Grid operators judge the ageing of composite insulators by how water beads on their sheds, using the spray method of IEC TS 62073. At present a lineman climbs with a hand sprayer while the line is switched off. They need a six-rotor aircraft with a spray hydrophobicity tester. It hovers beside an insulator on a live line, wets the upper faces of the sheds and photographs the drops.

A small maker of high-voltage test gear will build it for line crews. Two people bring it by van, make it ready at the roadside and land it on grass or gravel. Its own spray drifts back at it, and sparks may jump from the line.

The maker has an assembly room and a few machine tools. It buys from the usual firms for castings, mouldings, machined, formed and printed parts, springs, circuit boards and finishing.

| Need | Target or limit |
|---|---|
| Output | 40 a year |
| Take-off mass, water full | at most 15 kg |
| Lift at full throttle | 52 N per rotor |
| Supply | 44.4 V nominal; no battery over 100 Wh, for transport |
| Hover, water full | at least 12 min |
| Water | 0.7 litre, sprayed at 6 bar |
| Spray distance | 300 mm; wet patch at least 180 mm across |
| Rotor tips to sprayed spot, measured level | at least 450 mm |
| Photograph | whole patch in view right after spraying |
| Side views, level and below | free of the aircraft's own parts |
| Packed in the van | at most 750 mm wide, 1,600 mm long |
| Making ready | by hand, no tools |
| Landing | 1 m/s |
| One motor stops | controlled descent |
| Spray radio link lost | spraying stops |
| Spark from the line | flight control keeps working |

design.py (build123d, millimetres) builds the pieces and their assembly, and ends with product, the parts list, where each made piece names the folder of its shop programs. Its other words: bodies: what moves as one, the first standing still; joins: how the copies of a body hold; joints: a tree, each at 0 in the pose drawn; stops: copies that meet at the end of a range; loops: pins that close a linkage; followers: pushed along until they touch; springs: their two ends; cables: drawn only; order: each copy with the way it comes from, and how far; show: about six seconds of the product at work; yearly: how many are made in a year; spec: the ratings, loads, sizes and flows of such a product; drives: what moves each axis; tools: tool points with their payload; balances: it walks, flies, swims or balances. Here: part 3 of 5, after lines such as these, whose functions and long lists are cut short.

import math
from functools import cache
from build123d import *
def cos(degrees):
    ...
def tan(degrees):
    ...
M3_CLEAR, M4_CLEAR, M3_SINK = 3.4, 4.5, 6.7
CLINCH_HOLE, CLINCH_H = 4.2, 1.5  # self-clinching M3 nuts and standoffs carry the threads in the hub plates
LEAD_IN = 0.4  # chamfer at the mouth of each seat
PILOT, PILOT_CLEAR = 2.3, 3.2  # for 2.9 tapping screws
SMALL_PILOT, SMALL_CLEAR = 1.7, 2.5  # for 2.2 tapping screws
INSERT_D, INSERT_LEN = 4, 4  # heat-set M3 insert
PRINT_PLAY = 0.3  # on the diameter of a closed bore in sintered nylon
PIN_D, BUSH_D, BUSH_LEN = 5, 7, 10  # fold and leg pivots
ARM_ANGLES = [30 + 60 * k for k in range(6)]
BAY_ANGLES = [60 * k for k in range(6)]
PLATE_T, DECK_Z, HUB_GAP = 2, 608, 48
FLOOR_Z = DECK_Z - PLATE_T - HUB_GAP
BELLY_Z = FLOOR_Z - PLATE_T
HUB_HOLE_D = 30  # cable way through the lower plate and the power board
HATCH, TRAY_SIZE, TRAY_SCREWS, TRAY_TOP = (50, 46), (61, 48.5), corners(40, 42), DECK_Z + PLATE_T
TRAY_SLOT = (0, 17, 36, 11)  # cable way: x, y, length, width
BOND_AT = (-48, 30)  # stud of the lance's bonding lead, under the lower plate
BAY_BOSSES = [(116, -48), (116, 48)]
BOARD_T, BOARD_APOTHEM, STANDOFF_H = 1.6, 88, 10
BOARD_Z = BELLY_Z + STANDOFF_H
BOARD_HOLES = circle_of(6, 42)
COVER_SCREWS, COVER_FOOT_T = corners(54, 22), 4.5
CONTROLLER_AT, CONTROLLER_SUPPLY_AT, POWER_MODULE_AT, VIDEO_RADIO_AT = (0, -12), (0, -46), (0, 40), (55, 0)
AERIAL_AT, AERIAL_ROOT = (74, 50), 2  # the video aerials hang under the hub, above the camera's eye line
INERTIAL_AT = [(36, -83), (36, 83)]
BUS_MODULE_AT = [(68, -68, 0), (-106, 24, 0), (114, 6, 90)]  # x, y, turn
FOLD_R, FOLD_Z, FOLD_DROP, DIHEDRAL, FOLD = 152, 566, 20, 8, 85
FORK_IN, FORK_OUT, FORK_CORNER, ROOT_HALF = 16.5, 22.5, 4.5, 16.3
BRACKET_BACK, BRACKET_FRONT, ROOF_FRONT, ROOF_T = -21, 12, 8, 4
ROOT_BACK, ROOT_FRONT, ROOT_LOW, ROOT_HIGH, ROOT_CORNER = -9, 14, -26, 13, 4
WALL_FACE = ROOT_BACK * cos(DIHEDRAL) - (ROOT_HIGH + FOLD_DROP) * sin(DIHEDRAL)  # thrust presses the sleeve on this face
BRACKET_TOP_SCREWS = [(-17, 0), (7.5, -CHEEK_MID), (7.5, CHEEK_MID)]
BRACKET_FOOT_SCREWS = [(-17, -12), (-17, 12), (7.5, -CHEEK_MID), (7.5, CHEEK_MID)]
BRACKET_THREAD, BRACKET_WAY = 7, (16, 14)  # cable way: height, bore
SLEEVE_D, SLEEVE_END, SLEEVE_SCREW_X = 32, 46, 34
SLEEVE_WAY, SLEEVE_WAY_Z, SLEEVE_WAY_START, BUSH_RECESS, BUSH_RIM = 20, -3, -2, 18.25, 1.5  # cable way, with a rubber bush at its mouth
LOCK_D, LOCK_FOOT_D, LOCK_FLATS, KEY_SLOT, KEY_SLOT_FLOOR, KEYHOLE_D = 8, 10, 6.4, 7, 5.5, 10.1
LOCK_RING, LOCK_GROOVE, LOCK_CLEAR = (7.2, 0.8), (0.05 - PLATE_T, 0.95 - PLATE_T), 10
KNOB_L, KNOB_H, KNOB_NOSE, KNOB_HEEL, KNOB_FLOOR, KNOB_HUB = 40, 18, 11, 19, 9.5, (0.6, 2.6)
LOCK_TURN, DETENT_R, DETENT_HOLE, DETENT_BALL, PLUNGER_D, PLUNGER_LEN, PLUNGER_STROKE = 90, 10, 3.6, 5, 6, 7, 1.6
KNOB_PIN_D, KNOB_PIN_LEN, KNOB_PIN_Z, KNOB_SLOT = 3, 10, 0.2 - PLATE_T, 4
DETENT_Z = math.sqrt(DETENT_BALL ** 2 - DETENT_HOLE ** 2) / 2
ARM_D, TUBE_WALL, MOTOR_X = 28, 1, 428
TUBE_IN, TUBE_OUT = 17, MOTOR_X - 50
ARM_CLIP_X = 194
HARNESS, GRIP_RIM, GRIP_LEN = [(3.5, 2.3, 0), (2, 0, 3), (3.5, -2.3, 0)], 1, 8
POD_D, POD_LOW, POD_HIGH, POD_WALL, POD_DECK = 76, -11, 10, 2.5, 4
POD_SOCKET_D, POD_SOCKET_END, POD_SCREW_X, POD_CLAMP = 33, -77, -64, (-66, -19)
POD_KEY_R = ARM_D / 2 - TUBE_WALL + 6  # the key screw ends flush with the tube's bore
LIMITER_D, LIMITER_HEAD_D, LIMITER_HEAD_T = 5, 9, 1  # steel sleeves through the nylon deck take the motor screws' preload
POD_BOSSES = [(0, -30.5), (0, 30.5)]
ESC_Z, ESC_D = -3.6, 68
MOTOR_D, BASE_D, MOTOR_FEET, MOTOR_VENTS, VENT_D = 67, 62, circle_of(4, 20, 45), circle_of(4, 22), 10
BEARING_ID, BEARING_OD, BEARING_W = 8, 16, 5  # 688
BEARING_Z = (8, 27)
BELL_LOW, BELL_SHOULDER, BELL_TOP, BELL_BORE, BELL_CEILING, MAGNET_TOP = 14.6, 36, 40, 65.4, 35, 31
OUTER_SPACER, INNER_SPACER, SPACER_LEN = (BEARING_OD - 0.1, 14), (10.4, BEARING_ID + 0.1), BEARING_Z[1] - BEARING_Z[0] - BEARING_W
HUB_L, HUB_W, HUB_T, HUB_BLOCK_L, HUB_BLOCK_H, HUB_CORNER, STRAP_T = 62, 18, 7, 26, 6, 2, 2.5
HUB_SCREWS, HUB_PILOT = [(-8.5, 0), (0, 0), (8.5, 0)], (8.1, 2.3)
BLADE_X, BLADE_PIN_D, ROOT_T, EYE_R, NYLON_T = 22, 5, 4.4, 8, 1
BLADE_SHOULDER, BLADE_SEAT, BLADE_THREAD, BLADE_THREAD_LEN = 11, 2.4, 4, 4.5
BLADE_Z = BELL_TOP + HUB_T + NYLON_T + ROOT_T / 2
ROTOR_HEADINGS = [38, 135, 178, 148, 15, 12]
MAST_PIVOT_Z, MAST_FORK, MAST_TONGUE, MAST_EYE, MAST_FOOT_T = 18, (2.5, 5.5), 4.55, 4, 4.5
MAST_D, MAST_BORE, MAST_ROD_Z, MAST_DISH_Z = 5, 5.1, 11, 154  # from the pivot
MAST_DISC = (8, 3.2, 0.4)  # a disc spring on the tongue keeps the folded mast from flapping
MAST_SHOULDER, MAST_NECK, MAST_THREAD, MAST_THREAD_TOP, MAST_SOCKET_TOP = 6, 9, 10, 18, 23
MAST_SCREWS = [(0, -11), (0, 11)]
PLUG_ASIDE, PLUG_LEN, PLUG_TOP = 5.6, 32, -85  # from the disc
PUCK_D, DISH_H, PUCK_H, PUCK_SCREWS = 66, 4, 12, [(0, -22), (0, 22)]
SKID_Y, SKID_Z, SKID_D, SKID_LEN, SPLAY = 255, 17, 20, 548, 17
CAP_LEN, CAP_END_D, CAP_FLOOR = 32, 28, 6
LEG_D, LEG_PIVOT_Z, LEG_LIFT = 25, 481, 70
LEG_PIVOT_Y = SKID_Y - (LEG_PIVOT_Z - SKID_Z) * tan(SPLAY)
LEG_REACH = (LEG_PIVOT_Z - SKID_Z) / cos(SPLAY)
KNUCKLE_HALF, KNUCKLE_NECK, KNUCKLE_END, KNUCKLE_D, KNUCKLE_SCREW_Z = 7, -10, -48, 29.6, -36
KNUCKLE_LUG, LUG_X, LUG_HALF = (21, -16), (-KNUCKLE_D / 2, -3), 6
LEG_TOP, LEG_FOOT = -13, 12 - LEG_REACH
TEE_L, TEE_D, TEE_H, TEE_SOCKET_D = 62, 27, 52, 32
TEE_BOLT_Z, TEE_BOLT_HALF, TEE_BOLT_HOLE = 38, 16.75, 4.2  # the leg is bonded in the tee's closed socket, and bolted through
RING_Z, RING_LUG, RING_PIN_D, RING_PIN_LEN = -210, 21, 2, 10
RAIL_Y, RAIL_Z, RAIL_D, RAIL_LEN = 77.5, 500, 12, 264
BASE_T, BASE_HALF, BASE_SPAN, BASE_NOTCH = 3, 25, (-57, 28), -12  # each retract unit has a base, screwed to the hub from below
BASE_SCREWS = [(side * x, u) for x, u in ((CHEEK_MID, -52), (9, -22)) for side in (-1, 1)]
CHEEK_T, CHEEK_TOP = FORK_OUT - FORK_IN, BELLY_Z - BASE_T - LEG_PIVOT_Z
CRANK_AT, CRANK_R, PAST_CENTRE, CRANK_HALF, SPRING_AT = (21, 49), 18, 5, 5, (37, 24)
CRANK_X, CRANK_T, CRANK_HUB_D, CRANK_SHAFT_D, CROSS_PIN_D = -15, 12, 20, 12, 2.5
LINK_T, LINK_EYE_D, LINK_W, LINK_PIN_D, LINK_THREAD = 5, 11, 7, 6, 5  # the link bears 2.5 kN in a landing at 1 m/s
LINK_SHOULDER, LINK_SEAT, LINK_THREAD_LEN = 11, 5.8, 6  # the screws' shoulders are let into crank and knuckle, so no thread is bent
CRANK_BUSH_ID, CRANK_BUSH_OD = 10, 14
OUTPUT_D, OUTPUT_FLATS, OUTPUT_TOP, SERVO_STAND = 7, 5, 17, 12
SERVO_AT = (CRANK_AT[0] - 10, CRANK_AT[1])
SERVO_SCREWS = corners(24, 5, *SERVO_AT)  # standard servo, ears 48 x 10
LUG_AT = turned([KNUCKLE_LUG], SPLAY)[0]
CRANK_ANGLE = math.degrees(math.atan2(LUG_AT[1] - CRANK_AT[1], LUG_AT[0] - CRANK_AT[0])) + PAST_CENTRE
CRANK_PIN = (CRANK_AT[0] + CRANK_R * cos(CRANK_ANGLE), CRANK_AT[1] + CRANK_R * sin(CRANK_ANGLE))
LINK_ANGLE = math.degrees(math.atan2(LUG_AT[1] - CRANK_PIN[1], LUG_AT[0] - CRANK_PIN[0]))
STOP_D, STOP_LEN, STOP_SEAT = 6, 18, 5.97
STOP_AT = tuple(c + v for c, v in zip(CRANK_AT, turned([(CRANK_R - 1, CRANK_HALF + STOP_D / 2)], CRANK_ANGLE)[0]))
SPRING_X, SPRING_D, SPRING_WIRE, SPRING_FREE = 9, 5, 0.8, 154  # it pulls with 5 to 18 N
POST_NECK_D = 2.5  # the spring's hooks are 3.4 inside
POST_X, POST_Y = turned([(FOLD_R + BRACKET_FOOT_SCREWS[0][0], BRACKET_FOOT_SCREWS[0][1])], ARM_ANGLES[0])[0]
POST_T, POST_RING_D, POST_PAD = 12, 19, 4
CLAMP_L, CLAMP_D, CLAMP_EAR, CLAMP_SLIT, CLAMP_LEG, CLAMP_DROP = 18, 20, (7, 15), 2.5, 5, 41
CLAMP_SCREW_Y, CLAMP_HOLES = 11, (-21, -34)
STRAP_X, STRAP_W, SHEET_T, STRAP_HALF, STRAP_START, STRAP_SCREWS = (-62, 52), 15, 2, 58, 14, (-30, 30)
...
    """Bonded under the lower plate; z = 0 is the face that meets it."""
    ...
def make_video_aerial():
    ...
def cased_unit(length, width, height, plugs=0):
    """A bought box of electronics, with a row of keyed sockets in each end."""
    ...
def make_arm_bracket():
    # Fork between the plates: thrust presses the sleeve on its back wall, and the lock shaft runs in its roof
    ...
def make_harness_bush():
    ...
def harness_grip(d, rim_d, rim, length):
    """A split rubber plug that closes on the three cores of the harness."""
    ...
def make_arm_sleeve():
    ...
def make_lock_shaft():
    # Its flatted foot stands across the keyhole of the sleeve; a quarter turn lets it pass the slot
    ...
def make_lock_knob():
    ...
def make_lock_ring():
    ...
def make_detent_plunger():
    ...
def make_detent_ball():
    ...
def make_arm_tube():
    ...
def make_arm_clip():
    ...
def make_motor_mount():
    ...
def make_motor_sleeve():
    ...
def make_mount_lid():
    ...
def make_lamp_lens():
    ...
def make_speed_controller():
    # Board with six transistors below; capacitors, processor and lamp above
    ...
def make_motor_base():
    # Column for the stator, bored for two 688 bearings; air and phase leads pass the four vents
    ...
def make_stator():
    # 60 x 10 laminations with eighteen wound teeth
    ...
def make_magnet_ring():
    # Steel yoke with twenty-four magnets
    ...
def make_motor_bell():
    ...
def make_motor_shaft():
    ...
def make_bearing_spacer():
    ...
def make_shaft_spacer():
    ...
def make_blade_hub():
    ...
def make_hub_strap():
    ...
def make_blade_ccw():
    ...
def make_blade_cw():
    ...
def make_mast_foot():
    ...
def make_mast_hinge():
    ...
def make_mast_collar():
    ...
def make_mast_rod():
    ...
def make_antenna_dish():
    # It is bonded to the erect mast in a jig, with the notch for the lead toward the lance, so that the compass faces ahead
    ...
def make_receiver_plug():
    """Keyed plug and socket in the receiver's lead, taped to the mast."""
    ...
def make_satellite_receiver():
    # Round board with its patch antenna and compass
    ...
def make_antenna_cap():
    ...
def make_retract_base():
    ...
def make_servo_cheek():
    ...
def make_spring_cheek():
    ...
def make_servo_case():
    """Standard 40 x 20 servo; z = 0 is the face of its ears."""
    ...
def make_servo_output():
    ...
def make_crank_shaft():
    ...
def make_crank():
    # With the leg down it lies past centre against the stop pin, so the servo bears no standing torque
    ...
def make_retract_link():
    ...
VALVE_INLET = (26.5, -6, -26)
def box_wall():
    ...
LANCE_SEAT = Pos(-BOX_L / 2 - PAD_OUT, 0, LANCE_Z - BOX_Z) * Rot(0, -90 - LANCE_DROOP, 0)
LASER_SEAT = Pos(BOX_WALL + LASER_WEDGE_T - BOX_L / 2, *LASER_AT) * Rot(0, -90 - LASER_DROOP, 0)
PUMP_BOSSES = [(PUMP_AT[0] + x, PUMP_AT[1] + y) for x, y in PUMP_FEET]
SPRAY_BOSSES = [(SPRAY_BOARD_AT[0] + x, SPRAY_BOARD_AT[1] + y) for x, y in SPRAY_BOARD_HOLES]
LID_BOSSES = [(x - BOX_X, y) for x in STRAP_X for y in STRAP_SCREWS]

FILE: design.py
def make_pump_box():
    # A partition keeps the water side from the electronics
    front = -BOX_L / 2
    inlet = (PUMP_AT[1] + PUMP_INLET[1], BOSS_Z + PUMP_INLET[2])
    with BuildPart() as p:
        pad(across(BOX_L), across(BOX_W), (0, BOX_WALL), 4)
        extrude(box_wall(), BOX_RIM)
        pad((front + 8, BOX_L / 2 - 1), across(2, PARTITION_Y), (BOX_WALL, BOX_RIM - 1))
        pad((front + 1, front + 9), across(2, PARTITION_Y), (BOX_WALL, LANCE_Z - BOX_Z - 8))
        boss(8, BOX_WALL, BOSS_Z, PUMP_BOSSES + [(PUMP_AT[0] + 32, PUMP_AT[1])])
        boss(6.4, BOX_WALL, BOSS_Z, SPRAY_BOSSES)
        hole(PILOT, BOX_WALL - 1, BOSS_Z, PUMP_BOSSES + SPRAY_BOSSES)
        boss(LID_STOP_D, BOX_RIM, BOX_RIM + GASKET_GAP, BOX_SCREWS)
        hole(PILOT, BOX_RIM - 9, BOX_RIM + GASKET_GAP, BOX_SCREWS)
        with Locations(LANCE_SEAT):
            boss(HOLDER_D + 1, -PAD_T, 0)
            hole(12.2, -PAD_T, 0)
            Cone(6, 6.1 + LEAD_IN, LEAD_IN + 0.1, align=(Align.CENTER, Align.CENTER, Align.MAX), mode=CUT)
            hole(PILOT, -PAD_T, 0, HOLDER_PILOTS)
        cross_hole(HOSE_D + 0.2, (BOX_L / 2 - BOX_WALL, *inlet), (BOX_L / 2, *inlet))
        with BuildSketch(Plane(LASER_SEAT)):
            Rectangle(*LASER_WEDGE)
        extrude(until=Until.NEXT)
        with Locations(LASER_SEAT):
            through, screws = 2 * LASER_WEDGE_T + BOX_WALL, [(0, y) for y in LASER_SCREWS]
            hole(10.4, 0, through, [(x, 0) for x in LASER_EYES])
            hole(2.8, 0, BOX_WALL, screws)
            hole(5.4, BOX_WALL, through, screws)
        # Leads cross the partition high up; leaks drain through the floor
        pocket(across(28, -20), across(4, PARTITION_Y), (BOX_RIM - 18, BOX_RIM))
        hole(3, 0, BOX_WALL, DRAINS)
    return p.part


def make_lid_gasket():
    with BuildPart() as p:
        extrude(box_wall(), GASKET_T)
        hole(LID_STOP_D + 0.2, 0, GASKET_T, BOX_SCREWS)
    return p.part


def make_box_lid():
    with BuildPart() as p:
        pad(across(BOX_L), across(BOX_W), (LID_H - BOX_WALL, LID_H), 4)
        extrude(box_wall(), LID_H)
        chamfer(p.faces().sort_by(Axis.Z)[-1].outer_wire().edges(), 1)
        boss(9, LID_H - 11, LID_H - 1, LID_BOSSES)
        hole(PILOT, LID_H - 9, LID_H, LID_BOSSES)
        hole(6.2, 3, LID_H, BOX_SCREWS)
        hole(PILOT_CLEAR, 0, 3, BOX_SCREWS)
        hole(6.2, 0, LID_H, [SWITCH_AT])
        hole(GLAND_THREAD + PRINT_PLAY, 0, LID_H, GLANDS)
    return p.part


def make_spray_board():
    with BuildPart() as p:
        pad(across(SPRAY_BOARD[0]), across(SPRAY_BOARD[1]), (0, BOARD_T))
        hole(3.2, 0, BOARD_T, SPRAY_BOARD_HOLES)
    return p.part


def make_toggle_switch():
    with BuildPart() as p:
        pad(across(13), across(8), (-13, -3))
        pad(across(10), across(0.8), (-18, -13))
        spun([(0, -3), (3, -3), (3, 5), (1.35, 5), (1.65, 13.5), (0, 14.8)])
    return p.part


def make_supply_plug():
    """XT30 plug and socket in the sprayer's supply."""
    with BuildPart() as p:
        pad(across(10.4), across(5.4), (0, SUPPLY_PLUG_LEN), 2)
        pad(across(11.4), across(6.4), across(10, SUPPLY_PLUG_LEN / 2), 2)
    return p.part


def make_cable_gland():
    with BuildPart() as p:
        spun([(GLAND_CABLE / 2, -GLAND_STUB), (GLAND_THREAD / 2, -GLAND_STUB), (GLAND_THREAD / 2, 5.5), (8.4, 5.5), (8.4, 16), (7.9, 17.2),
              (6, GLAND_H), (GLAND_CABLE / 2, GLAND_H)])
        extrude(hexagon(7.5 / cos(30), 0), 3.5)
        hole(GLAND_CABLE, 0, 3.5)
    return p.part


TERMINAL_T, TERMINAL_END = 0.8, (12, 0, 1.7)


def make_bond_terminal():
    x, _, z = TERMINAL_END
    with BuildPart() as p:
        boss(6, 0, TERMINAL_T)
        pad((0, 7), across(3), (0, TERMINAL_T))
        cross_boss(2 * z - 0.1, (6, 0, z), TERMINAL_END)
        cross_hole(2, (x - 4, 0, z), TERMINAL_END)
        hole(3.2, 0, TERMINAL_T)
    return p.part


def make_lance_holder():
    with BuildPart() as p:
        spun(HOLDER_PROFILE)
        hole(PILOT_CLEAR, 0, HOLDER_T, HOLDER_SCREWS)
    return p.part


def from_hexagon_bar(profile, af):
    low, high = min(z for _, z in profile), max(z for _, z in profile)
    with BuildPart() as p:
        spun(profile)
        with BuildSketch(Plane.XY.offset(low)):
            RegularPolygon(af / 2, 6, major_radius=False)
        extrude(amount=high - low, mode=Mode.INTERSECT)
    return p.part


def make_lance_union():
    return from_hexagon_bar(UNION_PROFILE, UNION_AF)


def make_union_nut():
    return from_hexagon_bar(SWIVEL_PROFILE, SWIVEL_AF)


def make_lance_tail():
    with BuildPart() as p:
        spun(TAIL_PROFILE)
    return p.part


def make_lance_tube():
    return ring(LANCE_D, LANCE_D - 2 * LANCE_WALL, LANCE_LEN)


def make_nozzle_barrel():
    with BuildPart() as p:
        spun(BARREL_PROFILE)
    return p.part


ELBOW_MOUTHS = [Rot(180, 0, 0), Pos(0, 0, ELBOW_LEG) * Rot(0, -ELBOW_BEND, 0) * Pos(0, 0, ELBOW_LEG)]


def make_nozzle_elbow():
    with BuildPart() as p:
        with BuildLine() as way:
            FilletPolyline((0, 0, 0), (0, 0, ELBOW_LEG), ELBOW_MOUTHS[1].position, radius=ELBOW_R)
        with BuildSketch():
            RectangleRounded(ELBOW_D, ELBOW_D, ELBOW_CORNER)
        sweep(path=way.wire())
        with Locations(*ELBOW_MOUTHS):
            # Seat of the O-ring, M8 x 1 thread, water way
            seal_hole(ELBOW_SEAL_BORE)
            for d, depth in ((NOZZLE_THREAD, ELBOW_THREAD), (NOZZLE_THREAD - 1, ELBOW_LEG)):
                hole(d, -depth, 0)
            with Locations((0, 0, -ELBOW_LEG)):
                Cone(0, NOZZLE_THREAD / 2 - 0.5, (NOZZLE_THREAD / 2 - 0.5) * tan(31), align=(Align.CENTER, Align.CENTER, Align.MAX), mode=CUT)
    return p.part


def make_swirl_core():
    port_z, port_d = CORE_PORT
    with BuildPart() as p:
        spun(CORE_PROFILE)
        cross_hole(port_d, (0, -NOZZLE_BORE, port_z), (0, NOZZLE_BORE, port_z))
        hole(2 * SWIRL_SLOT, CORE_LEN - SWIRL_DEPTH, CORE_LEN)
        for side in (-1, 1):
            pocket(across(2 * NOZZLE_BORE), (side * CORE_FLATS / 2, side * NOZZLE_BORE), (CORE_KNURL, CORE_LEN))
            pocket((0, side * SWIRL_SLOT), (0, side * NOZZLE_BORE), (CORE_LEN - SWIRL_DEPTH, CORE_LEN))
    return p.part

def make_nozzle():
    with BuildPart() as p:
        spun(NOZZLE_PROFILE)
    return p.part


# ================================================================ gimbal
def make_gimbal_carrier():
    t, low, top = CARRIER_T, CARRIER_Z - BELLY_Z, 0
    with BuildPart() as p:
        with BuildSketch(Plane.XZ) as section:
            Polygon((CARRIER_BACK, top), (CARRIER_WEB - t, top), (CARRIER_WEB - t, low + t), (CARRIER_FRONT, low + t), (CARRIER_FRONT, low),
                    (CARRIER_WEB, low), (CARRIER_WEB, top - t), (CARRIER_BACK, top - t), align=None)
            for x, y, r in ((CARRIER_WEB - t, top, 2 * t), (CARRIER_WEB - t, low + t, t), (CARRIER_WEB, low, 2 * t), (CARRIER_WEB, top - t, t)):
                fillet(section.vertices().sort_by_distance((x, y))[0], r)
        extrude(amount=CARRIER_W / 2, both=True)
        fillet(p.edges().filter_by(Axis.Z).group_by(Axis.X)[0], CARRIER_CORNER)
        hole(M3_CLEAR, -t, top, CARRIER_SCREWS)
        hole(DAMPER_NECK, low, low + t, [(BALL_X + x, y) for x, y in DAMPERS])
        hole(CARRIER_WINDOW_D, low, low + t, [(BALL_X, 0)])
    return p.part


def make_damper():
    r, top = DAMPER_NECK / 2, DAMPER_H + CARRIER_T
    with BuildPart() as p:
        with Locations((0, 0, DAMPER_H / 2)):
            Sphere(DAMPER_H / 2 - 0.5)
        spun([(0, -SHEET_T - 2), (r + 1, -SHEET_T - 2), (r + 1.5, -SHEET_T), (r, -SHEET_T), (r, 0), (r + 2, 0), (r + 2, DAMPER_H), (r, DAMPER_H),
              (r, top), (r + 1.5, top), (r + 1, top + 2), (0, top + 2)])
        hole(4, -SHEET_T - 2, top + 2)
    return p.part


def make_damper_plate():
    with BuildPart() as p:
        pad(across(2 * DAMPERS[-1][0] + 18), across(2 * DAMPERS[-1][1] + 18), (0, SHEET_T), 9)
        hole(DAMPER_NECK, 0, SHEET_T, DAMPERS)
        hole(M3_CLEAR, 0, SHEET_T, HOUSING_EARS)
        hole(12, 0, SHEET_T)
    return p.part


def motor_seat(depth):
    """Cable bore and two sunk screw holes for a gimbal motor that sits on z = 0, in a wall that runs to -depth."""
    hole(GIMBAL_WAY, -depth, 0)
    hole(2.8, -3, 0, GIMBAL_SCREWS)
    if depth > 3:
        hole(5.2, -depth, -3, GIMBAL_SCREWS)


PAN_AXIS, ROLL_AXIS, TILT_AXIS = Pos(0, 0, PAN_Z), Pos(ROLL_X, 0, 0) * Rot(0, 90, 0) * Rot(0, 0, 45), Pos(0, TILT_Y, 0) * Rot(-90, 0, 0)
STATOR_SEAT, ROTOR_SEAT = Pos(0, 0, GIMBAL_HALF) * Rot(180, 0, 0), Pos(0, 0, -GIMBAL_HALF)


def make_pan_housing():
    low = PAN_Z + GIMBAL_HALF
    with BuildPart() as p:
        boss(HOUSING_D, PAN_Z - 1, DAMPER_PLATE_Z)
        chamfer(p.edges().group_by(Axis.Z)[0], 1)
        seat(GIMBAL_MOTOR_D + 0.6, (0, 0, PAN_Z - 1), (0, 0, low))
        with BuildSketch(Plane.XY.offset(DAMPER_PLATE_Z - 10)):
            SlotCenterToCenter(2 * HOUSING_EARS[1][1], 8, rotation=90)
        extrude(amount=10)
        hole(HOUSING_D - 4, HOUSING_FLOOR, DAMPER_PLATE_Z)
        # Cradle for the slip ring, and the way of the pan motor's lead
        pad((1.5 - HOUSING_D / 2, -3), across(9), (HOUSING_FLOOR, HOUSING_FLOOR + SLIP_RING_LEN - 4))
        hole(SLIP_RING_D + PRINT_PLAY, HOUSING_FLOOR, DAMPER_PLATE_Z)
        hole(2.5, low, HOUSING_FLOOR, [(PAN_LEAD_X, 0)])
        for x in HOUSING_VENTS:
            for side in (-1, 1):
                pocket(across(VENT_W, x), (side * 12, side * HOUSING_D), HOUSING_VENT_Z)
        hole(PILOT, DAMPER_PLATE_Z - 9, DAMPER_PLATE_Z, HOUSING_EARS)
        cross_hole(HOUSING_INLET[1], (0, 0, HOUSING_INLET[0]), (HOUSING_D, 0, HOUSING_INLET[0]))
        with Locations(PAN_AXIS * STATOR_SEAT):
            motor_seat(3)
    return p.part


def make_gimbal_driver():
    # Upright board with the three motor drivers
    with BuildPart() as p:
        pad((DRIVER_X, DRIVER_X + 1.2), across(24.8), (0, 38))
        for z in (4, 19, 28):
            pad((DRIVER_X + 1.2, DRIVER_X + 2.4), across(7), across(7, z))
    return p.part


def make_slip_ring():
    with BuildPart() as p:
        boss(SLIP_RING_D, 0, SLIP_RING_LEN)
        hole(QUILL_D + 0.06, 0, 10)
    return p.part


def make_slip_ring_quill():
    with BuildPart() as p:
        boss(QUILL_D, PAN_Z - GIMBAL_HALF - HOUSING_FLOOR, 9.95)
    return p.part


def make_pan_arm():
    top, back = PAN_Z - GIMBAL_HALF, ROLL_X + GIMBAL_HALF
    with BuildPart() as p:
        with BuildSketch(Plane.XZ) as side:
            Polygon((0, top - 1), (0, top - 9), (26, top - 9), (back + 2, 17), (back + 2, 6), (back + 12, 6), (back + 12, 22), (31, top - 1), align=None)
            fillet([v for v in side.vertices() if v.X > 1 and v.Y > 10], 12)
        extrude(amount=GIMBAL_ARM_W / 2 - 2, both=True)
        spun([(0, top - 10), (HOUSING_D / 2 - 2, top - 10), (HOUSING_D / 2, top - 8), (HOUSING_D / 2, top + 6), (GIMBAL_MOTOR_D / 2 + 0.4, top + 6),
              (GIMBAL_MOTOR_D / 2 + 0.4, top), (0, top)])
        with Locations(ROLL_AXIS * STATOR_SEAT):
            boss(32, -13, 7)
            hole(GIMBAL_MOTOR_D + 0.6, 0, 7)
            motor_seat(13)
        with Locations(PAN_AXIS * ROTOR_SEAT):
            motor_seat(10)
        (_, _, z0), (x1, _, _), (x2, _, z2), _ = FLEX_WAY
        with BuildSketch(Plane.XZ) as groove:
            Polygon((0, 0), (x2 + 1.5, 0), (x2 + 1.5, z2 + 0.8), (x1 + 0.5, z0 + 1.5), (0, z0 + 1.5), align=None)
            fillet([v for v in groove.vertices() if v.X > 1 and v.Y > 1], 5)
        extrude(amount=FLEX_GROOVE / 2, both=True, mode=CUT)
    return p.part


def make_roll_arm():
    back, side, t = ROLL_X - GIMBAL_HALF, TILT_Y + GIMBAL_HALF, GIMBAL_ARM_T
    with BuildPart() as p:
        with BuildSketch() as plan:
            Polygon((back - t, 0), (back, 0), (back, side + t), (0, side + t), (0, side), (back - t, side), align=None)
            fillet(plan.vertices().sort_by_distance((back, side + t))[0], 23)
            fillet(plan.vertices().sort_by_distance((back - t, side))[0], 23 - t)
        extrude(amount=GIMBAL_ARM_W / 2, both=True)
        for seat in (ROLL_AXIS * ROTOR_SEAT, TILT_AXIS * STATOR_SEAT):
            with Locations(seat):
                boss(GIMBAL_MOTOR_D, -t, 0)
                motor_seat(t)
        # Groove for the flexible circuit
        with BuildSketch() as groove:
            Polygon((0, 0), (back - 1.8, 0), (back - 1.8, side + t - 1.8), (0, side + t - 1.8), align=None)
            fillet(groove.vertices().sort_by_distance((back, side + t))[0], 21.2)
        extrude(amount=1.5, both=True, mode=CUT)
    return p.part


def make_gimbal_stator():
    with BuildPart() as p:
        boss(GIMBAL_MOTOR_D, 0.4, GIMBAL_HALF)
        boss(10, -5, 0.4)
        hole(GIMBAL_WAY - 1, -5, GIMBAL_HALF)
        hole(2.5, GIMBAL_HALF - 4, GIMBAL_HALF, GIMBAL_SCREWS)
    return p.part


def make_gimbal_rotor():
    with BuildPart() as p:
        boss(GIMBAL_MOTOR_D, -GIMBAL_HALF, 0)
        hole(10.06, -5, 0)
        hole(GIMBAL_WAY - 1, -GIMBAL_HALF, 0)
        hole(2.5, -GIMBAL_HALF, 4 - GIMBAL_HALF, GIMBAL_SCREWS)
    return p.part


def half_ball(side):
    """One half of the camera's ball, with the cradle for the camera and two screw bosses."""
    with BuildPart() as inner:
        Sphere(BALL_R - SHELL_WALL)
        pocket((-BALL_R, BALL_FACE + SHELL_WALL), across(2 * BALL_R), across(2 * BALL_R))
        pocket((6, 9), across(32), across(2 * BALL_R))
        for x, z in SHELL_SCREWS:
            cross_hole(7, (x, -BALL_R, z), (x, BALL_R, z))
        if side > 0:
            cross_hole(GIMBAL_MOTOR_D + 5, (0, TILT_Y - GIMBAL_HALF - 3, 0), (0, BALL_R, 0))
    Sphere(BALL_R)
    add(inner.part, mode=CUT)
    pad((BALL_FACE, BALL_R), (0, side * BALL_R), across(2 * BALL_R), mode=Mode.INTERSECT)
    pocket((5, 10), across(24.1), across(24.1))
    for x, reach in BALL_VENTS:
        pocket(across(VENT_W, x), (side * 4, side * reach), (24.5, BALL_R))
    cross_hole(26.1, (-BALL_R, 0, 0), (BALL_FACE + SHELL_WALL, 0, 0))


def make_inner_shell():
    with BuildPart() as p:
        half_ball(1)
        with Locations(TILT_AXIS * ROTOR_SEAT):
            hole(GIMBAL_MOTOR_D + 1, 0, BALL_R)
            motor_seat(3)
        for x, z in SHELL_SCREWS:
            cross_hole(SMALL_PILOT, (x, 0, z), (x, 8, z))
    return p.part


def make_outer_shell():
    with BuildPart() as p:
        half_ball(-1)
        for x, z in SHELL_SCREWS:
            cross_hole(SMALL_CLEAR, (x, 0, z), (x, -3, z))
            cross_hole(4.8, (x, -3, z), (x, -BALL_R, z))
    return p.part


def make_camera():
    """Zoom camera block with its lens ring, looking along +z."""
    with BuildPart() as p:
        pad(across(24), across(24), (-19, 2), 1)
        spun([(0, 2), (13, 2), (13, -4 - BALL_FACE), (15, -4 - BALL_FACE), (15, -2.1 - BALL_FACE), (13, -2.1 - BALL_FACE), (13, -BALL_FACE),
              (19, -BALL_FACE), (19, 6 - BALL_FACE), (17.5, 8 - BALL_FACE), (14.5, 8 - BALL_FACE), (12, 5.5 - BALL_FACE), (0, 6.5 - BALL_FACE)])
    return p.part


# ================================================================ standard parts
def socket_recess(af, top, depth):
    extrude(hexagon(af / 2 / cos(30), top), -depth, mode=CUT)


def shank(d, length):
    spun([(0, 0), (0, -length), (0.38 * d, -length), (d / 2, 0.12 * d - length), (d / 2, 0)])


@cache
def button_screw(d, length):
    r, h = {2.5: (2.35, 1.4), 3: (2.85, 1.65), 4: (3.8, 2.2)}[d]
    with BuildPart() as p:
        shank(d, length)
        spun([(0, 0), (r, 0), (r, 0.15 * h), (0.88 * r, 0.45 * h), (0.45 * r, h), (0, h)])
        socket_recess(min(d - 1, 2.5), h, 0.6 * h)
    return p.part


@cache
def countersunk_screw(length):
    with BuildPart() as p:
        shank(3, length)
        spun([(0, 0), (M3_SINK / 2, 0), (0, -M3_SINK / 2)])
        socket_recess(2, 0, 1.1)
    return p.part


@cache
def clinch_nut():
    with BuildPart() as p:
        boss(6.3, 0, CLINCH_H)
        boss(CLINCH_HOLE, -0.9, 0)
        hole(3, -0.9, CLINCH_H)
    return p.part


def make_insert():
    with BuildPart() as p:
        boss(INSERT_D, -INSERT_LEN, 0)
        hole(3, -INSERT_LEN, 0)
    return p.part


@cache
def tapping_screw(d, length):
    r, h = 0.95 * d, 0.83 * d
    with BuildPart() as p:
        spun([(0, -length), (0.1 * d, -length), (d / 2, 0.8 * d - length), (d / 2, 0), (r, 0), (r, 0.58 * h), (0.65 * r, h), (0, h)])
        pocket(across(d), across(0.2 * d), (0.5 * h, h))
        pocket(across(0.2 * d), across(d), (0.5 * h, h))
    return p.part


@cache
def shoulder_screw(d, length, thread, thread_length):
    with BuildPart() as p:
        boss(d + 3, 0, 2.5)
        chamfer(p.edges().group_by(Axis.Z)[-1], 0.4)
        boss(d - 0.04, -length, 0)
        boss(thread, -length - thread_length, -length)
        socket_recess(d / 2, 2.5, 1.8)
    return p.part


@cache
def nut(d, af, height, crown=0, closed=False):
    with BuildPart() as p:
        extrude(hexagon(af / 2 / cos(30), 0), height)
        if crown:
            boss(af - 0.4, height, height + crown)
            fillet(p.edges().group_by(Axis.Z)[-1], af / 2 - 0.5 if closed else 0.5)
        hole(d, 0, height + (1.6 if closed else crown))
    return p.part


PIN_GROOVE = 2 * FORK_OUT + 0.1


def make_clevis_pin():
    r = PIN_D / 2 - 0.02
    with BuildPart() as p:
        spun([(0, 1.5), (4, 1.5), (4, 0), (r, 0), (r, -PIN_GROOVE), (2, -PIN_GROOVE), (2, -PIN_GROOVE - 0.75), (r, -PIN_GROOVE - 0.75),
              (r, -PIN_GROOVE - 1.6), (2, -PIN_GROOVE - 2), (0, -PIN_GROOVE - 2)])
    return p.part


def make_e_clip():
    with BuildPart() as p:
        boss(9, 0, 0.7)
        hole(4, 0, 0.7)
        pocket((0, 5), across(3.4), (0, 0.7))
    return p.part


def plain_pin(d, length):
    with BuildPart() as p:
        boss(d, 0, length)
        chamfer(p.edges().filter_by(GeomType.CIRCLE), 0.3)
    return p.part


def o_ring(bore, cord):
    with BuildPart() as p:
        Torus((bore + cord) / 2, cord / 2)
    return p.part


# ================================================================ where everything stands
def on(frames, *places):
    return [frame * place for frame in frames for place in places or [Location()]]


def spots(points, z, turn=Location()):
    return [Pos(x, y, z) * turn for x, y in points]


def point(frame, x=0, y=0, z=0):
    return [round(v, 4) for v in (frame * Pos(x, y, z)).position]


def heading(frame, way=(0, 0, 1)):
    return [round(v, 6) for v in ((frame * Pos(way)).position - frame.position).normalized()]


def aimed(start, end):
    return Plane(start, z_dir=Vector(end) - Vector(start)).location


WORLD, FLIP = Location(), Rot(180, 0, 0)
TO_X, FROM_X, TO_Y, FROM_Y = Rot(0, 90, 0), Rot(0, -90, 0), Rot(-90, 0, 0), Rot(90, 0, 0)
END_ON = Plane((0, 0, 0), x_dir=(0, 1, 0), z_dir=(1, 0, 0)).location
FOLDS = [Rot(0, 0, a) * Pos(FOLD_R, 0, FOLD_Z) for a in ARM_ANGLES]
LOCKS = on(FOLDS, Pos(0, 0, DECK_Z - FOLD_Z))
ARMS = on(FOLDS, Rot(0, -DIHEDRAL, 0) * Pos(0, 0, FOLD_DROP))
PODS = on(ARMS, Pos(MOTOR_X, 0, 0))
ROTORS = [pod * Rot(0, 0, h - a) for pod, h, a in zip(PODS, ROTOR_HEADINGS, ARM_ANGLES)]
BLADES = on(ROTORS, Pos(BLADE_X, 0, BLADE_Z), Rot(0, 0, 180) * Pos(BLADE_X, 0, BLADE_Z))
STRAP_TOP = BELL_TOP + HUB_T + HUB_BLOCK_H + STRAP_T
FRONT_ARMS, OTHER_ARMS = [2, 3], [0, 1, 4, 5]
BAYS = [Rot(0, 0, a) * Pos(0, 0, FLOOR_Z) for a in BAY_ANGLES]
FEET = [mast_frame(k) for k in range(3)]
MASTS = on(FEET, Pos(0, 0, MAST_PIVOT_Z))
PUCKS = [Pos(point(mast, z=MAST_DISH_Z)) for mast in MASTS]
SIDES = [WORLD, Rot(0, 0, 180)]
GEARS = on(SIDES, Pos(0, LEG_PIVOT_Y, LEG_PIVOT_Z) * END_ON)
LEGS = on(SIDES, Pos(0, LEG_PIVOT_Y, LEG_PIVOT_Z) * Rot(SPLAY, 0, 0))
SKIDS = on(LEGS, Pos(0, 0, -LEG_REACH))
SPRING_ENDS = []
for gear, leg in zip(GEARS, LEGS):
    post, eye = Vector(point(gear, *SPRING_AT, SPRING_X)), Vector(point(leg, SPRING_X, RING_LUG, RING_Z))
    along = (eye - post).normalized()
    SPRING_ENDS.append((post + along * POST_NECK_D / 2, eye - along * RING_PIN_D / 2))
SPRING_LEN = math.dist(*SPRING_ENDS[0])
STRAP_CLAMPS = [Pos(x, 0, 0) * side * Pos(0, RAIL_Y, RAIL_Z) * END_ON * Rot(0, 0, -STRAP_LEAN) for side in SIDES for x in STRAP_X]
TANK_CLAMPS = [Pos(HANGER_X, 0, 0) * side * Pos(0, RAIL_Y, RAIL_Z) * END_ON for side in SIDES]
CLAMPS = STRAP_CLAMPS + TANK_CLAMPS
POSTS = [Pos(x, 0, 0) * side * Pos(0, RAIL_Y, RAIL_Z) for side in SIDES for x in (-POST_X, POST_X)]
POST_SCREWS = on(POSTS, Pos(0, POST_Y - RAIL_Y, BELLY_Z - RAIL_Z - POST_PAD) * FLIP)
BOX, TANK, BALL = Pos(BOX_X, 0, BOX_Z), Pos(TANK_X, 0, TANK_Z), Pos(BALL_X, 0, BALL_Z)
TIE = [Pos(TANK_X, 0, TIE_Z) * turn for turn in (TO_Y, FROM_Y)]
LID, PUMP, LANCE = BOX * Pos(0, 0, BOX_RIM + GASKET_GAP), BOX * Pos(*PUMP_AT, BOSS_Z), BOX * LANCE_SEAT
LASER = BOX * LASER_SEAT
VALVE = LANCE * Pos(0, 0, -PAD_T)
BONDS = [LANCE * Pos(*HOLDER_SCREWS[0], HOLDER_T), Pos(*BOND_AT, BELLY_Z) * Rot(0, 0, 90) * FLIP]
LANCE_START = HOLDER_TOP + UNION_HEX - UNION_SOCKET
TIP = LANCE * Pos(0, 0, LANCE_START + LANCE_LEN + UNION_HEX - UNION_SOCKET)
ELBOW = TIP * Pos(0, 0, BARREL_LEN)
NOZZLE = ELBOW * ELBOW_MOUTHS[1]
GIMBAL_AXES = on([BALL], PAN_AXIS, ROLL_AXIS, TILT_AXIS)
CRANKS = on(GEARS, Pos(*CRANK_AT, 0) * Rot(0, 0, CRANK_ANGLE))
GEAR_BASES = on(SIDES, Pos(0, LEG_PIVOT_Y, BELLY_Z - BASE_T))
SERVO_X = -FORK_OUT - SERVO_STAND
RADIO = Pos(FORK_OUT + 18, -LEG_PIVOT_Y - SERVO_AT[0], LEG_PIVOT_Z + SERVO_AT[1] - 10) * FLIP

PLACES = {
    "Lower plate": [Pos(0, 0, BELLY_Z)],
    "Upper plate": [Pos(0, 0, DECK_Z - PLATE_T)],
    "Plate nut": spots(FLOOR_NUTS, FLOOR_Z) + spots(DECK_NUTS, DECK_Z - PLATE_T, FLIP),
    "Floor grommet": [Pos(0, 0, BELLY_Z)],
    "Avionics tray": [Pos(0, 0, DECK_Z)],
    "Tray screw": spots(TRAY_SCREWS, TRAY_TOP),
    "Deck grommet": [Pos(*TRAY_SLOT[:2], DECK_Z)],
    "Board standoff": spots(BOARD_HOLES, BELLY_Z),
    "Power board": [Pos(0, 0, BOARD_Z)],
    "Power board screw": spots(BOARD_HOLES, BOARD_Z + BOARD_T),
    "Battery socket": on(BAYS, Pos(0, 0, BOARD_Z + BOARD_T - FLOOR_Z)),
    "Battery bay": BAYS,
    "Bay screw": spots(at_bays(BAY_BOSSES), DECK_Z),
    "Battery": BAYS,
    "Top cover": [Pos(0, 0, DECK_Z)],
    "Cover screw": spots(COVER_SCREWS, DECK_Z + COVER_FOOT_T),
    "Status lamp": [Pos(0, 0, DECK_Z) * Rot(0, 0, 240)],
    "Flight controller": [Pos(*CONTROLLER_AT, TRAY_TOP)],
    "Controller supply": [Pos(*CONTROLLER_SUPPLY_AT, TRAY_TOP)],
    "Power module": [Pos(*POWER_MODULE_AT, TRAY_TOP)],
    "Inertial unit": spots(INERTIAL_AT, DECK_Z, Rot(0, 0, 180)),
    "Bus module": [Pos(x, y, DECK_Z) * Rot(0, 0, turn) for x, y, turn in BUS_MODULE_AT],
    "Video radio": [Pos(*VIDEO_RADIO_AT, BELLY_Z) * Rot(0, 180, 0)],
    "Aerial foot": on(SIDES, Pos(*AERIAL_AT, BELLY_Z)),
    "Video aerial": on(SIDES, Pos(*AERIAL_AT, BELLY_Z - AERIAL_ROOT) * FROM_Y),
    "Arm bracket": FOLDS,
    "Bracket grip": on(FOLDS, Pos(BRACKET_BACK, 0, BRACKET_WAY[0]) * END_ON),
    "Harness bush": on(ARMS, Pos(ROOT_BACK + BUSH_RIM, 0, SLEEVE_WAY_Z) * TO_X),
    "Tube grip": on(ARMS, Pos(TUBE_OUT, 0, 0) * Rot(0, 0, 180) * END_ON),
    "Deck screw": spots(at_arms(BRACKET_TOP_SCREWS), DECK_Z),
    "Belly screw": [s for s in spots(at_arms(BRACKET_FOOT_SCREWS), BELLY_Z, FLIP) if math.hypot(abs(s.position.X) - POST_X, abs(s.position.Y) - POST_Y) > 1],
    "Pivot pin": on(FOLDS, TO_Y * Pos(0, 0, FORK_OUT)) + on(GEARS, Pos(0, 0, FORK_OUT)),
    "Pivot clip": on(FOLDS, TO_Y * Pos(0, 0, FORK_OUT - PIN_GROOVE - 0.72) * Rot(0, 0, 180)) + on(GEARS,
            Pos(0, 0, FORK_OUT - PIN_GROOVE - 0.72) * Rot(0, 0, 90)),
    "Pivot bush": on(FOLDS, *[turn * Pos(0, 0, ROOT_HALF - BUSH_LEN) for turn in (TO_Y, FROM_Y)]) + on(GEARS,
            *[turn * Pos(0, 0, ROOT_HALF - BUSH_LEN) for turn in (WORLD, FLIP)]),
    "Lock shaft": LOCKS,
    "Lock ring": on(LOCKS, Pos(0, 0, sum(LOCK_GROOVE) / 2)),
    "Knob pin": on(LOCKS, Pos(-DETENT_R, 0, KNOB_PIN_Z)),
    "Detent plunger": on(LOCKS, Pos(DETENT_R, 0, KNOB_HUB[0])),
    "Detent ball": on(LOCKS, Pos(DETENT_R, 0, DETENT_Z)),
    "Lock washer": on(LOCKS, Pos(0, 0, 0.05)),
    "Lock knob": LOCKS,
    "Knob screw": on(LOCKS, Pos(0, 0, KNOB_FLOOR)),
    "Arm sleeve": ARMS,
    "Arm tube": on(ARMS, Pos(TUBE_IN, 0, 0)),
    "Sleeve screw": on(ARMS, Pos(SLEEVE_SCREW_X, 0, -SLEEVE_D / 2) * FLIP),
    "Arm clip": [ARMS[0] * Pos(ARM_CLIP_X, 0, 0) * END_ON],
    "Arm clip screw": [ARMS[0] * Pos(ARM_CLIP_X, 0, 0) * END_ON * ear_screw(ARM_D, 0)],
    "Red motor mount": [PODS[k] for k in FRONT_ARMS],
    "Black motor mount": [PODS[k] for k in OTHER_ARMS],
    "Mount clamp screw": on(PODS, Pos(POD_CLAMP[0], -5, POD_CLAMP[1]) * FROM_Y),
    "Mount insert": on(PODS, Pos(POD_SCREW_X, POD_KEY_R, 0) * TO_Y),
    "Mount key screw": on(PODS, Pos(POD_SCREW_X, POD_KEY_R, 0) * TO_Y),
    "Mount lid": PODS,
    "Mount lid screw": on(PODS, *spots(POD_BOSSES, POD_LOW + 3.5, FLIP)),
    "Lamp lens": PODS,
    "Speed controller": on(PODS, Pos(0, 0, ESC_Z)),
    "Motor base": PODS,
    "Motor sleeve": on(PODS, *spots(MOTOR_FEET, POD_HIGH - POD_DECK)),
    "Motor screw": on(PODS, *spots(MOTOR_FEET, POD_HIGH - POD_DECK - LIMITER_HEAD_T, FLIP)),
    "Stator": PODS,
    "Bearing outer ring": on(PODS, *[Pos(0, 0, z) for z in BEARING_Z]),
    "Bearing inner ring": on(PODS, *[Pos(0, 0, z) for z in BEARING_Z]),
    "Bearing spacer": on(PODS, Pos(0, 0, BEARING_Z[0] + BEARING_W)),
    "Shaft spacer": on(ROTORS, Pos(0, 0, BEARING_Z[0] + BEARING_W)),
    "Motor shaft": ROTORS,
    "Shaft shim": on(ROTORS, Pos(0, 0, BEARING_Z[1] + BEARING_W)),
    "Motor bell": ROTORS,
    "Magnet ring": ROTORS,
    "Blade hub": on(ROTORS, Pos(0, 0, BELL_TOP)),
    "Hub strap": on(ROTORS, Pos(0, 0, STRAP_TOP - STRAP_T)),
    "Hub screw": on(ROTORS, *spots(HUB_SCREWS, STRAP_TOP)),
    "Blade screw": on(BLADES, Pos(0, 0, BELL_TOP + HUB_T - BLADE_SEAT + BLADE_SHOULDER - BLADE_Z)),
    "Blade washer": on(BLADES, Pos(0, 0, -ROOT_T / 2 - NYLON_T)),
    "Blade wave washer": on(BLADES, Pos(0, 0, ROOT_T / 2 + 0.05)),
    "Left blade": [b for k, b in enumerate(BLADES) if k // 2 % 2 == 0],
    "Right blade": [b for k, b in enumerate(BLADES) if k // 2 % 2 == 1],
    "Mast foot": FEET,
    "Mast foot screw": on(FEET, *spots(MAST_SCREWS, MAST_FOOT_T)),
    "Mast hinge": MASTS,
    "Mast collar": on(MASTS, Pos(0, 0, MAST_SHOULDER)),
    "Mast pivot screw": on(MASTS, FROM_Y * Pos(0, 0, MAST_FORK[1])),
    "Mast nut": on(MASTS, TO_Y * Pos(0, 0, MAST_FORK[1])),
    "Mast disc spring": on(MASTS, TO_Y * Pos(0, 0, MAST_TONGUE - MAST_FORK[0] + 0.025)),
    "Mast rod": on(MASTS, Pos(0, 0, MAST_ROD_Z)),
    "Receiver plug": on(PUCKS, Pos(0, 0, PLUG_TOP - PLUG_LEN)),
    "Antenna dish": PUCKS,
    "Satellite receiver": on(PUCKS, Pos(0, 0, DISH_H - 1)),
    "Antenna cap": on(PUCKS, Pos(0, 0, DISH_H)),
    "Antenna screw": on(PUCKS, *spots(PUCK_SCREWS, 0.5, FLIP)),
    "Servo cheek": on(GEARS, Pos(0, 0, -FORK_OUT)),
    "Spring cheek": on(GEARS, Pos(0, 0, FORK_IN)),
    "Retract base": GEAR_BASES,
    "Cheek screw": on(GEAR_BASES, *spots(CHEEK_HOLES, BASE_T)),
    "Base screw": on(GEAR_BASES, *spots(BASE_SCREWS, 0, FLIP)),
    "Stop pin": on(GEARS, Pos(*STOP_AT, -FORK_OUT)),
    "Servo case": on(GEARS, Pos(*SERVO_AT, SERVO_X)),
    "Servo output": on(CRANKS, Pos(0, 0, SERVO_X)),
    "Servo spacer": on(GEARS, *spots(SERVO_SCREWS, SERVO_X)),
    "Servo screw": on(GEARS, *spots(SERVO_SCREWS, SERVO_X - 2.5, FLIP)),
    "Crank bush": on(GEARS, *spots([CRANK_AT], -FORK_OUT), *spots([CRANK_AT], FORK_IN)),
    "Crank shaft": CRANKS,
    "Crank": on(CRANKS, Pos(0, 0, CRANK_X)),
    "Cross pin": on(CRANKS, Pos(0, 1 - CRANK_HUB_D / 2, CRANK_X + CRANK_T / 2) * TO_Y),
    "Retract link": on(GEARS, Pos(*CRANK_PIN, LUG_X[1] + 0.1) * Rot(0, 0, LINK_ANGLE)),
    "Link screw": on(GEARS, *spots([CRANK_PIN, LUG_AT], LUG_X[1] - LINK_SEAT + LINK_SHOULDER)),
    "Spring post": on(GEARS, Pos(*SPRING_AT, FORK_IN) * FLIP),
    "Leg spring": [aimed(*ends) for ends in SPRING_ENDS],
    "Leg knuckle": LEGS,
    "Leg tube": on(LEGS, Pos(0, 0, LEG_FOOT)),
    "Knuckle screw": on(LEGS, Pos(0, -KNUCKLE_D / 2, KNUCKLE_SCREW_Z) * FROM_Y),
    "Spring ring": on(LEGS, Pos(0, 0, RING_Z)),
    "Ring pin": on(LEGS, Pos(SPRING_X - RING_PIN_LEN / 2, RING_LUG, RING_Z) * TO_X),
    "Leg clamp screw": on(LEGS, ear_screw(LEG_D, RING_Z)),
    "Skid tee": SKIDS,
    "Tee bolt": on(SKIDS, Pos(0, TEE_BOLT_HALF, TEE_BOLT_Z) * TO_Y),
    "Tee nut": on(SKIDS, Pos(0, -TEE_BOLT_HALF, TEE_BOLT_Z) * FROM_Y),
    "Skid tube": SKIDS,
    "Skid screw": on(SKIDS, Pos(0, -TEE_D / 2 - 0.5, 0) * FROM_Y),
    "Skid cap": on(SKIDS, *[turn * Pos(0, 0, -SKID_LEN / 2 - CAP_FLOOR) for turn in (TO_X, FROM_X)]),
    "Payload rail": on(SIDES, Pos(0, RAIL_Y, RAIL_Z)),
    "Rail plug": on(SIDES, *[Pos(0, RAIL_Y, RAIL_Z) * turn * Pos(0, 0, RAIL_LEN / 2) for turn in (TO_X, FROM_X)]),
    "Rail post": POSTS,
    "Post screw": POST_SCREWS,
    "Rail screw": on(POSTS, Pos(0, 0, -POST_RING_D / 2 - 0.5) * FLIP),
    "Hanger clamp": CLAMPS,
    "Hanger clamp screw": on(CLAMPS, Pos(CLAMP_EAR[0], CLAMP_SCREW_Y, 0) * TO_X),
    "Hanger screw": on(TANK_CLAMPS, *[Pos(CLAMP_LEG, y, 0) * TO_X for y in CLAMP_HOLES]),
    "Strap bolt": on(STRAP_CLAMPS, *[Pos(CLAMP_LEG, y, 0) * TO_X for y in CLAMP_HOLES]),
    "Strap nut": on(STRAP_CLAMPS, *[Pos(-SHEET_T, y, 0) * FROM_X for y in CLAMP_HOLES]),
    "Hanger strap": [Pos(x, 0, BOX_TOP) for x in STRAP_X],
    "Strap screw": on([BOX], *spots(LID_BOSSES, BOX_H + SHEET_T)),

    "Tank hanger": [Pos(HANGER_X, y, RAIL_Z) * FROM_Y for y in (RAIL_Y, -TIE_HALF)],
    "Tank": [TANK],
    "Tank cap": [TANK * Pos(0, 0, NECK_TOP + LINER_GAP - TANK_CAP_DEPTH)],
    "Cap seal": [TANK * Pos(0, 0, NECK_TOP)],
    "Tank outlet": [TANK * Pos(*OUTLET_AT, TANK_WALL + SEAL_GAP)],
    "Outlet seal": [TANK * Pos(*OUTLET_AT, TANK_WALL)],
    "Outlet nut": [TANK * Pos(*OUTLET_AT, 0) * FLIP],
    "Tie bar": [TIE[0]],
    "Tank spacer": on(TIE, Pos(0, 0, TANK_W / 2 - TANK_KEY_LEN)),
    "Tie nut": on(TIE, Pos(0, 0, RAIL_Y)),
    "Feed hose": [PUMP * Pos(PUMP_INLET) * Pos(1, 0, 0)],
    "Pressure hose": [PUMP * Pos(PUMP_OUTLET)],
    "Hose clip": [frame * Pos(0, 0, 4) for frame in (PUMP * Pos(PUMP_OUTLET) * FROM_X, VALVE * Pos(VALVE_INLET) * FLIP, PUMP * Pos(PUMP_INLET) * TO_X,
                                                     TANK * Pos(*OUTLET_AT, -6) * FLIP)],
    "Pump box": [BOX],
    "Lid gasket": [BOX * Pos(0, 0, BOX_RIM)],
    "Box lid": [LID],
    "Box lid screw": on([LID], *spots(BOX_SCREWS, 3)),
    "Pump": [PUMP],
    "Pump screw": on([PUMP], *spots(PUMP_FEET, 2)),
    "Solenoid valve": [VALVE],
    "Spray board": [BOX * Pos(*SPRAY_BOARD_AT, BOSS_Z)],
    "Spray board screw": on([BOX], *spots(SPRAY_BOSSES, BOSS_Z + BOARD_T)),
    "Converter": [BOX * Pos(*CONVERTER_AT, BOX_WALL)],
    "Rangefinder": [LASER],
    "Rangefinder screw": on([LASER], *spots([(0, y) for y in LASER_SCREWS], BOX_WALL)),
    "Spray radio": [RADIO],
    "Toggle switch": [LID * Pos(*SWITCH_AT, LID_H)],
    "Switch nut": [LID * Pos(*SWITCH_AT, LID_H)],
    "Cable gland": on([LID], *spots(GLANDS, LID_H)),
    "Gland nut": on([LID], *spots(GLANDS, LID_H - BOX_WALL, FLIP)),
    "Supply plug": [Pos(SUPPLY_PLUG_AT)],
    "Lance holder": [LANCE],
    "Holder screw": on([LANCE], *spots(HOLDER_SCREWS[:1], HOLDER_T + TERMINAL_T), *spots(HOLDER_SCREWS[1:], HOLDER_T)),
    "Bond terminal": BONDS,
    "Bond screw": [BONDS[1] * Pos(0, 0, TERMINAL_T)],
    "Lance tail": [LANCE * Pos(0, 0, HOLDER_TOP)],
    "Union nut": [LANCE * Pos(0, 0, HOLDER_TOP)],
    "Lance union": [TIP * FLIP],
    "Lance tube": [LANCE * Pos(0, 0, LANCE_START)],
    "Lance seal": [VALVE * Pos(0, 0, -SEAL_Z), LANCE * Pos(0, 0, HOLDER_TOP - SEAL_Z), TIP * Pos(0, 0, SEAL_Z)],
    "Nozzle barrel": [TIP],
    "Nozzle elbow": [ELBOW],
    "Nozzle seal": on([ELBOW], *on(ELBOW_MOUTHS, Pos(0, 0, -SEAL_Z))),
    "Nozzle": [NOZZLE],
    "Swirl core": [NOZZLE * Pos(0, 0, NOZZLE_FLOOR - CORE_LEN)],
    "Gimbal carrier": [Pos(0, 0, BELLY_Z)],
    "Carrier screw": spots(CARRIER_SCREWS, BELLY_Z - CARRIER_T, FLIP),
    "Damper": on([BALL], *spots(DAMPERS, DAMPER_PLATE_Z + SHEET_T)),
    "Damper plate": [BALL * Pos(0, 0, DAMPER_PLATE_Z)],
    "Pan housing": [BALL],
    "Housing screw": on([BALL], *spots(HOUSING_EARS, DAMPER_PLATE_Z + SHEET_T)),
    "Gimbal driver": [BALL * Pos(0, 0, HOUSING_FLOOR)],
    "Slip ring": [BALL * Pos(0, 0, HOUSING_FLOOR)],
    "Slip ring quill": [BALL * Pos(0, 0, HOUSING_FLOOR)],
    "Gimbal stator": GIMBAL_AXES,
    "Gimbal rotor": GIMBAL_AXES,
    "Gimbal stator screw": on(on(GIMBAL_AXES, STATOR_SEAT), *spots(GIMBAL_SCREWS, -3, FLIP)),
    "Gimbal rotor screw": on(on(GIMBAL_AXES, ROTOR_SEAT), *spots(GIMBAL_SCREWS, -3, FLIP)),
    "Pan arm": [BALL],
    "Roll arm": [BALL],
    "Inner shell": [BALL],
    "Outer shell": [BALL],
    "Shell screw": [BALL * Pos(x, -3, z) * FROM_Y for x, z in SHELL_SCREWS],
    "Camera": [BALL * FROM_X],
}


def placed(name, piece):
    return [place * piece for place in PLACES[name]]


if __name__ == "__main__":
    motor_mount = make_motor_mount()
    assembly = Compound(children=[
        *placed("Lower plate", make_lower_plate()),  # Lower plate
        *placed("Upper plate", make_upper_plate()),  # Upper plate
        *placed("Plate nut", clinch_nut()),  # Plate nut
        *placed("Floor grommet", edge_grommet(HUB_HOLE_D, HUB_HOLE_D)),  # Floor grommet
        *placed("Avionics tray", make_avionics_tray()),  # Avionics tray
        *placed("Tray screw", button_screw(3, 6)),  # Tray screw
        *placed("Deck grommet", edge_grommet(*TRAY_SLOT[2:])),  # Deck grommet
        *placed("Board standoff", ring(CLINCH_HOLE, 3, STANDOFF_H)),  # Board standoff
        *placed("Power board", make_power_board()),  # Power board
        *placed("Power board screw", button_screw(3, 6)),  # Power board screw
        *placed("Battery socket", make_battery_socket()),  # Battery socket
        *placed("Battery bay", make_battery_bay()),  # Battery bay
        *placed("Bay screw", tapping_screw(2.9, 9.5)),  # Bay screw
        *placed("Battery", make_battery()),  # Battery
        *placed("Top cover", make_top_cover()),  # Top cover
        *placed("Cover screw", button_screw(3, 8)),  # Cover screw
        *placed("Status lamp", make_status_lamp()),  # Status lamp
        *placed("Flight controller", cased_unit(64, 42, 20, 4)),  # Flight controller
        *placed("Controller supply", cased_unit(32, 18, 12, 1)),  # Controller supply
        *placed("Power module", cased_unit(48, 30, 14, 2)),  # Power module
        *placed("Inertial unit", cased_unit(35, 24, 22, 1)),  # Inertial unit
        *placed("Bus module", cased_unit(18, 14, 9, 1)),  # Bus module
        *placed("Video radio", cased_unit(68, 48, 21, 4)),  # Video radio
        *placed("Aerial foot", make_aerial_foot()),  # Aerial foot
        *placed("Video aerial", make_video_aerial()),  # Video aerial
        *placed("Arm bracket", make_arm_bracket()),  # Arm bracket
        *placed("Bracket grip", harness_grip(BRACKET_WAY[1], BRACKET_WAY[1] + 4, BUSH_RIM, WALL_FACE - BRACKET_BACK - 0.2)),  # Bracket grip
        *placed("Harness bush", make_harness_bush()),  # Harness bush
        *placed("Tube grip", harness_grip(ARM_D - 2 * TUBE_WALL, ARM_D - 0.2, GRIP_RIM, GRIP_LEN)),  # Tube grip
        *placed("Deck screw", button_screw(3, 8)),  # Deck screw
        *placed("Belly screw", button_screw(3, 8)),  # Belly screw
        *placed("Pivot pin", make_clevis_pin()),  # Pivot pin
        *placed("Pivot clip", make_e_clip()),  # Pivot clip
        *placed("Pivot bush", ring(BUSH_D + 0.03, PIN_D, BUSH_LEN)),  # Pivot bush
        *placed("Lock shaft", make_lock_shaft()),  # Lock shaft
        *placed("Lock ring", make_lock_ring()),  # Lock ring
        *placed("Knob pin", plain_pin(KNOB_PIN_D, KNOB_PIN_LEN)),  # Knob pin
        *placed("Detent plunger", make_detent_plunger()),  # Detent plunger
        *placed("Detent ball", make_detent_ball()),  # Detent ball
        *placed("Lock washer", ring(14, LOCK_D + 0.4, 0.5)),  # Lock washer
        *placed("Lock knob", make_lock_knob()),  # Lock knob
        *placed("Knob screw", button_screw(3, 8)),  # Knob screw
        *placed("Arm sleeve", make_arm_sleeve()),  # Arm sleeve
        *placed("Arm tube", make_arm_tube()),  # Arm tube
        *placed("Sleeve screw", button_screw(3, 3)),  # Sleeve screw
        *placed("Arm clip", make_arm_clip()),  # Arm clip
        *placed("Arm clip screw", tapping_screw(2.9, 13)),  # Arm clip screw
        *placed("Red motor mount", motor_mount),  # Red motor mount
        *placed("Black motor mount", motor_mount),  # Black motor mount
        *placed("Mount clamp screw", tapping_screw(2.9, 13)),  # Mount clamp screw
        *placed("Mount insert", make_insert()),  # Mount insert
        *placed("Mount key screw", button_screw(3, 6)),  # Mount key screw
        *placed("Mount lid", make_mount_lid()),  # Mount lid
        *placed("Mount lid screw", tapping_screw(2.9, 13)),  # Mount lid screw
        *placed("Lamp lens", make_lamp_lens()),  # Lamp lens
        *placed("Speed controller", make_speed_controller()),  # Speed controller
        *placed("Motor base", make_motor_base()),  # Motor base
        *placed("Motor sleeve", make_motor_sleeve()),  # Motor sleeve
        *placed("Motor screw", button_screw(3, 10)),  # Motor screw
        *placed("Stator", make_stator()),  # Stator
        *placed("Bearing outer ring", ring(BEARING_OD, 10.7, BEARING_W)),  # Bearing outer ring
        *placed("Bearing inner ring", ring(10.6, BEARING_ID, BEARING_W)),  # Bearing inner ring
        *placed("Bearing spacer", make_bearing_spacer()),  # Bearing spacer
        *placed("Shaft spacer", make_shaft_spacer()),  # Shaft spacer
        *placed("Motor shaft", make_motor_shaft()),  # Motor shaft
        *placed("Shaft shim", ring(*INNER_SPACER, 3)),  # Shaft shim
        *placed("Motor bell", make_motor_bell()),  # Motor bell
        *placed("Magnet ring", make_magnet_ring()),  # Magnet ring
        *placed("Blade hub", make_blade_hub()),  # Blade hub
        *placed("Hub strap", make_hub_strap()),  # Hub strap
        *placed("Hub screw", button_screw(3, 20)),  # Hub screw
        *placed("Blade screw", shoulder_screw(BLADE_PIN_D, BLADE_SHOULDER, BLADE_THREAD, BLADE_THREAD_LEN)),  # Blade screw
        *placed("Blade washer", ring(10, 5.3, NYLON_T)),  # Blade washer
        *placed("Blade wave washer", ring(10, 5.3, 0.5)),  # Blade wave washer
        *placed("Left blade", make_blade_ccw()),  # Left blade
        *placed("Right blade", make_blade_cw()),  # Right blade
        *placed("Mast foot", make_mast_foot()),  # Mast foot
        *placed("Mast foot screw", button_screw(3, 8)),  # Mast foot screw
        *placed("Mast hinge", make_mast_hinge()),  # Mast hinge
        *placed("Mast collar", make_mast_collar()),  # Mast collar
        *placed("Mast pivot screw", button_screw(3, 16)),  # Mast pivot screw
        *placed("Mast nut", nut(3, 5.5, 2.4, 1.6)),  # Mast nut
        *placed("Mast disc spring", ring(*MAST_DISC)),  # Mast disc spring
        *placed("Mast rod", make_mast_rod()),  # Mast rod
        *placed("Receiver plug", make_receiver_plug()),  # Receiver plug
        *placed("Antenna dish", make_antenna_dish()),  # Antenna dish
        *placed("Satellite receiver", make_satellite_receiver()),  # Satellite receiver
        *placed("Antenna cap", make_antenna_cap()),  # Antenna cap
        *placed("Antenna screw", tapping_screw(2.2, 9.5)),  # Antenna screw
        *placed("Servo cheek", make_servo_cheek()),  # Servo cheek
        *placed("Spring cheek", make_spring_cheek()),  # Spring cheek
        *placed("Retract base", make_retract_base()),  # Retract base
        *placed("Cheek screw", countersunk_screw(10)),  # Cheek screw
        *placed("Base screw", button_screw(3, 8)),  # Base screw
        *placed("Stop pin", plain_pin(STOP_D, STOP_LEN)),  # Stop pin
        *placed("Servo case", make_servo_case()),  # Servo case
        *placed("Servo output", make_servo_output()),  # Servo output
        *placed("Servo spacer", ring(6, 3.2, SERVO_STAND)),  # Servo spacer
        *placed("Servo screw", button_screw(3, 20)),  # Servo screw
        *placed("Crank bush", ring(CRANK_BUSH_OD + 0.03, CRANK_BUSH_ID, CHEEK_T)),  # Crank bush
        *placed("Crank shaft", make_crank_shaft()),  # Crank shaft
        *placed("Crank", make_crank()),  # Crank
        *placed("Cross pin", plain_pin(CROSS_PIN_D + 0.04, CRANK_HUB_D - 2)),  # Cross pin
        *placed("Retract link", make_retract_link()),  # Retract link
        *placed("Link screw", shoulder_screw(LINK_PIN_D, LINK_SHOULDER, LINK_THREAD, LINK_THREAD_LEN)),  # Link screw
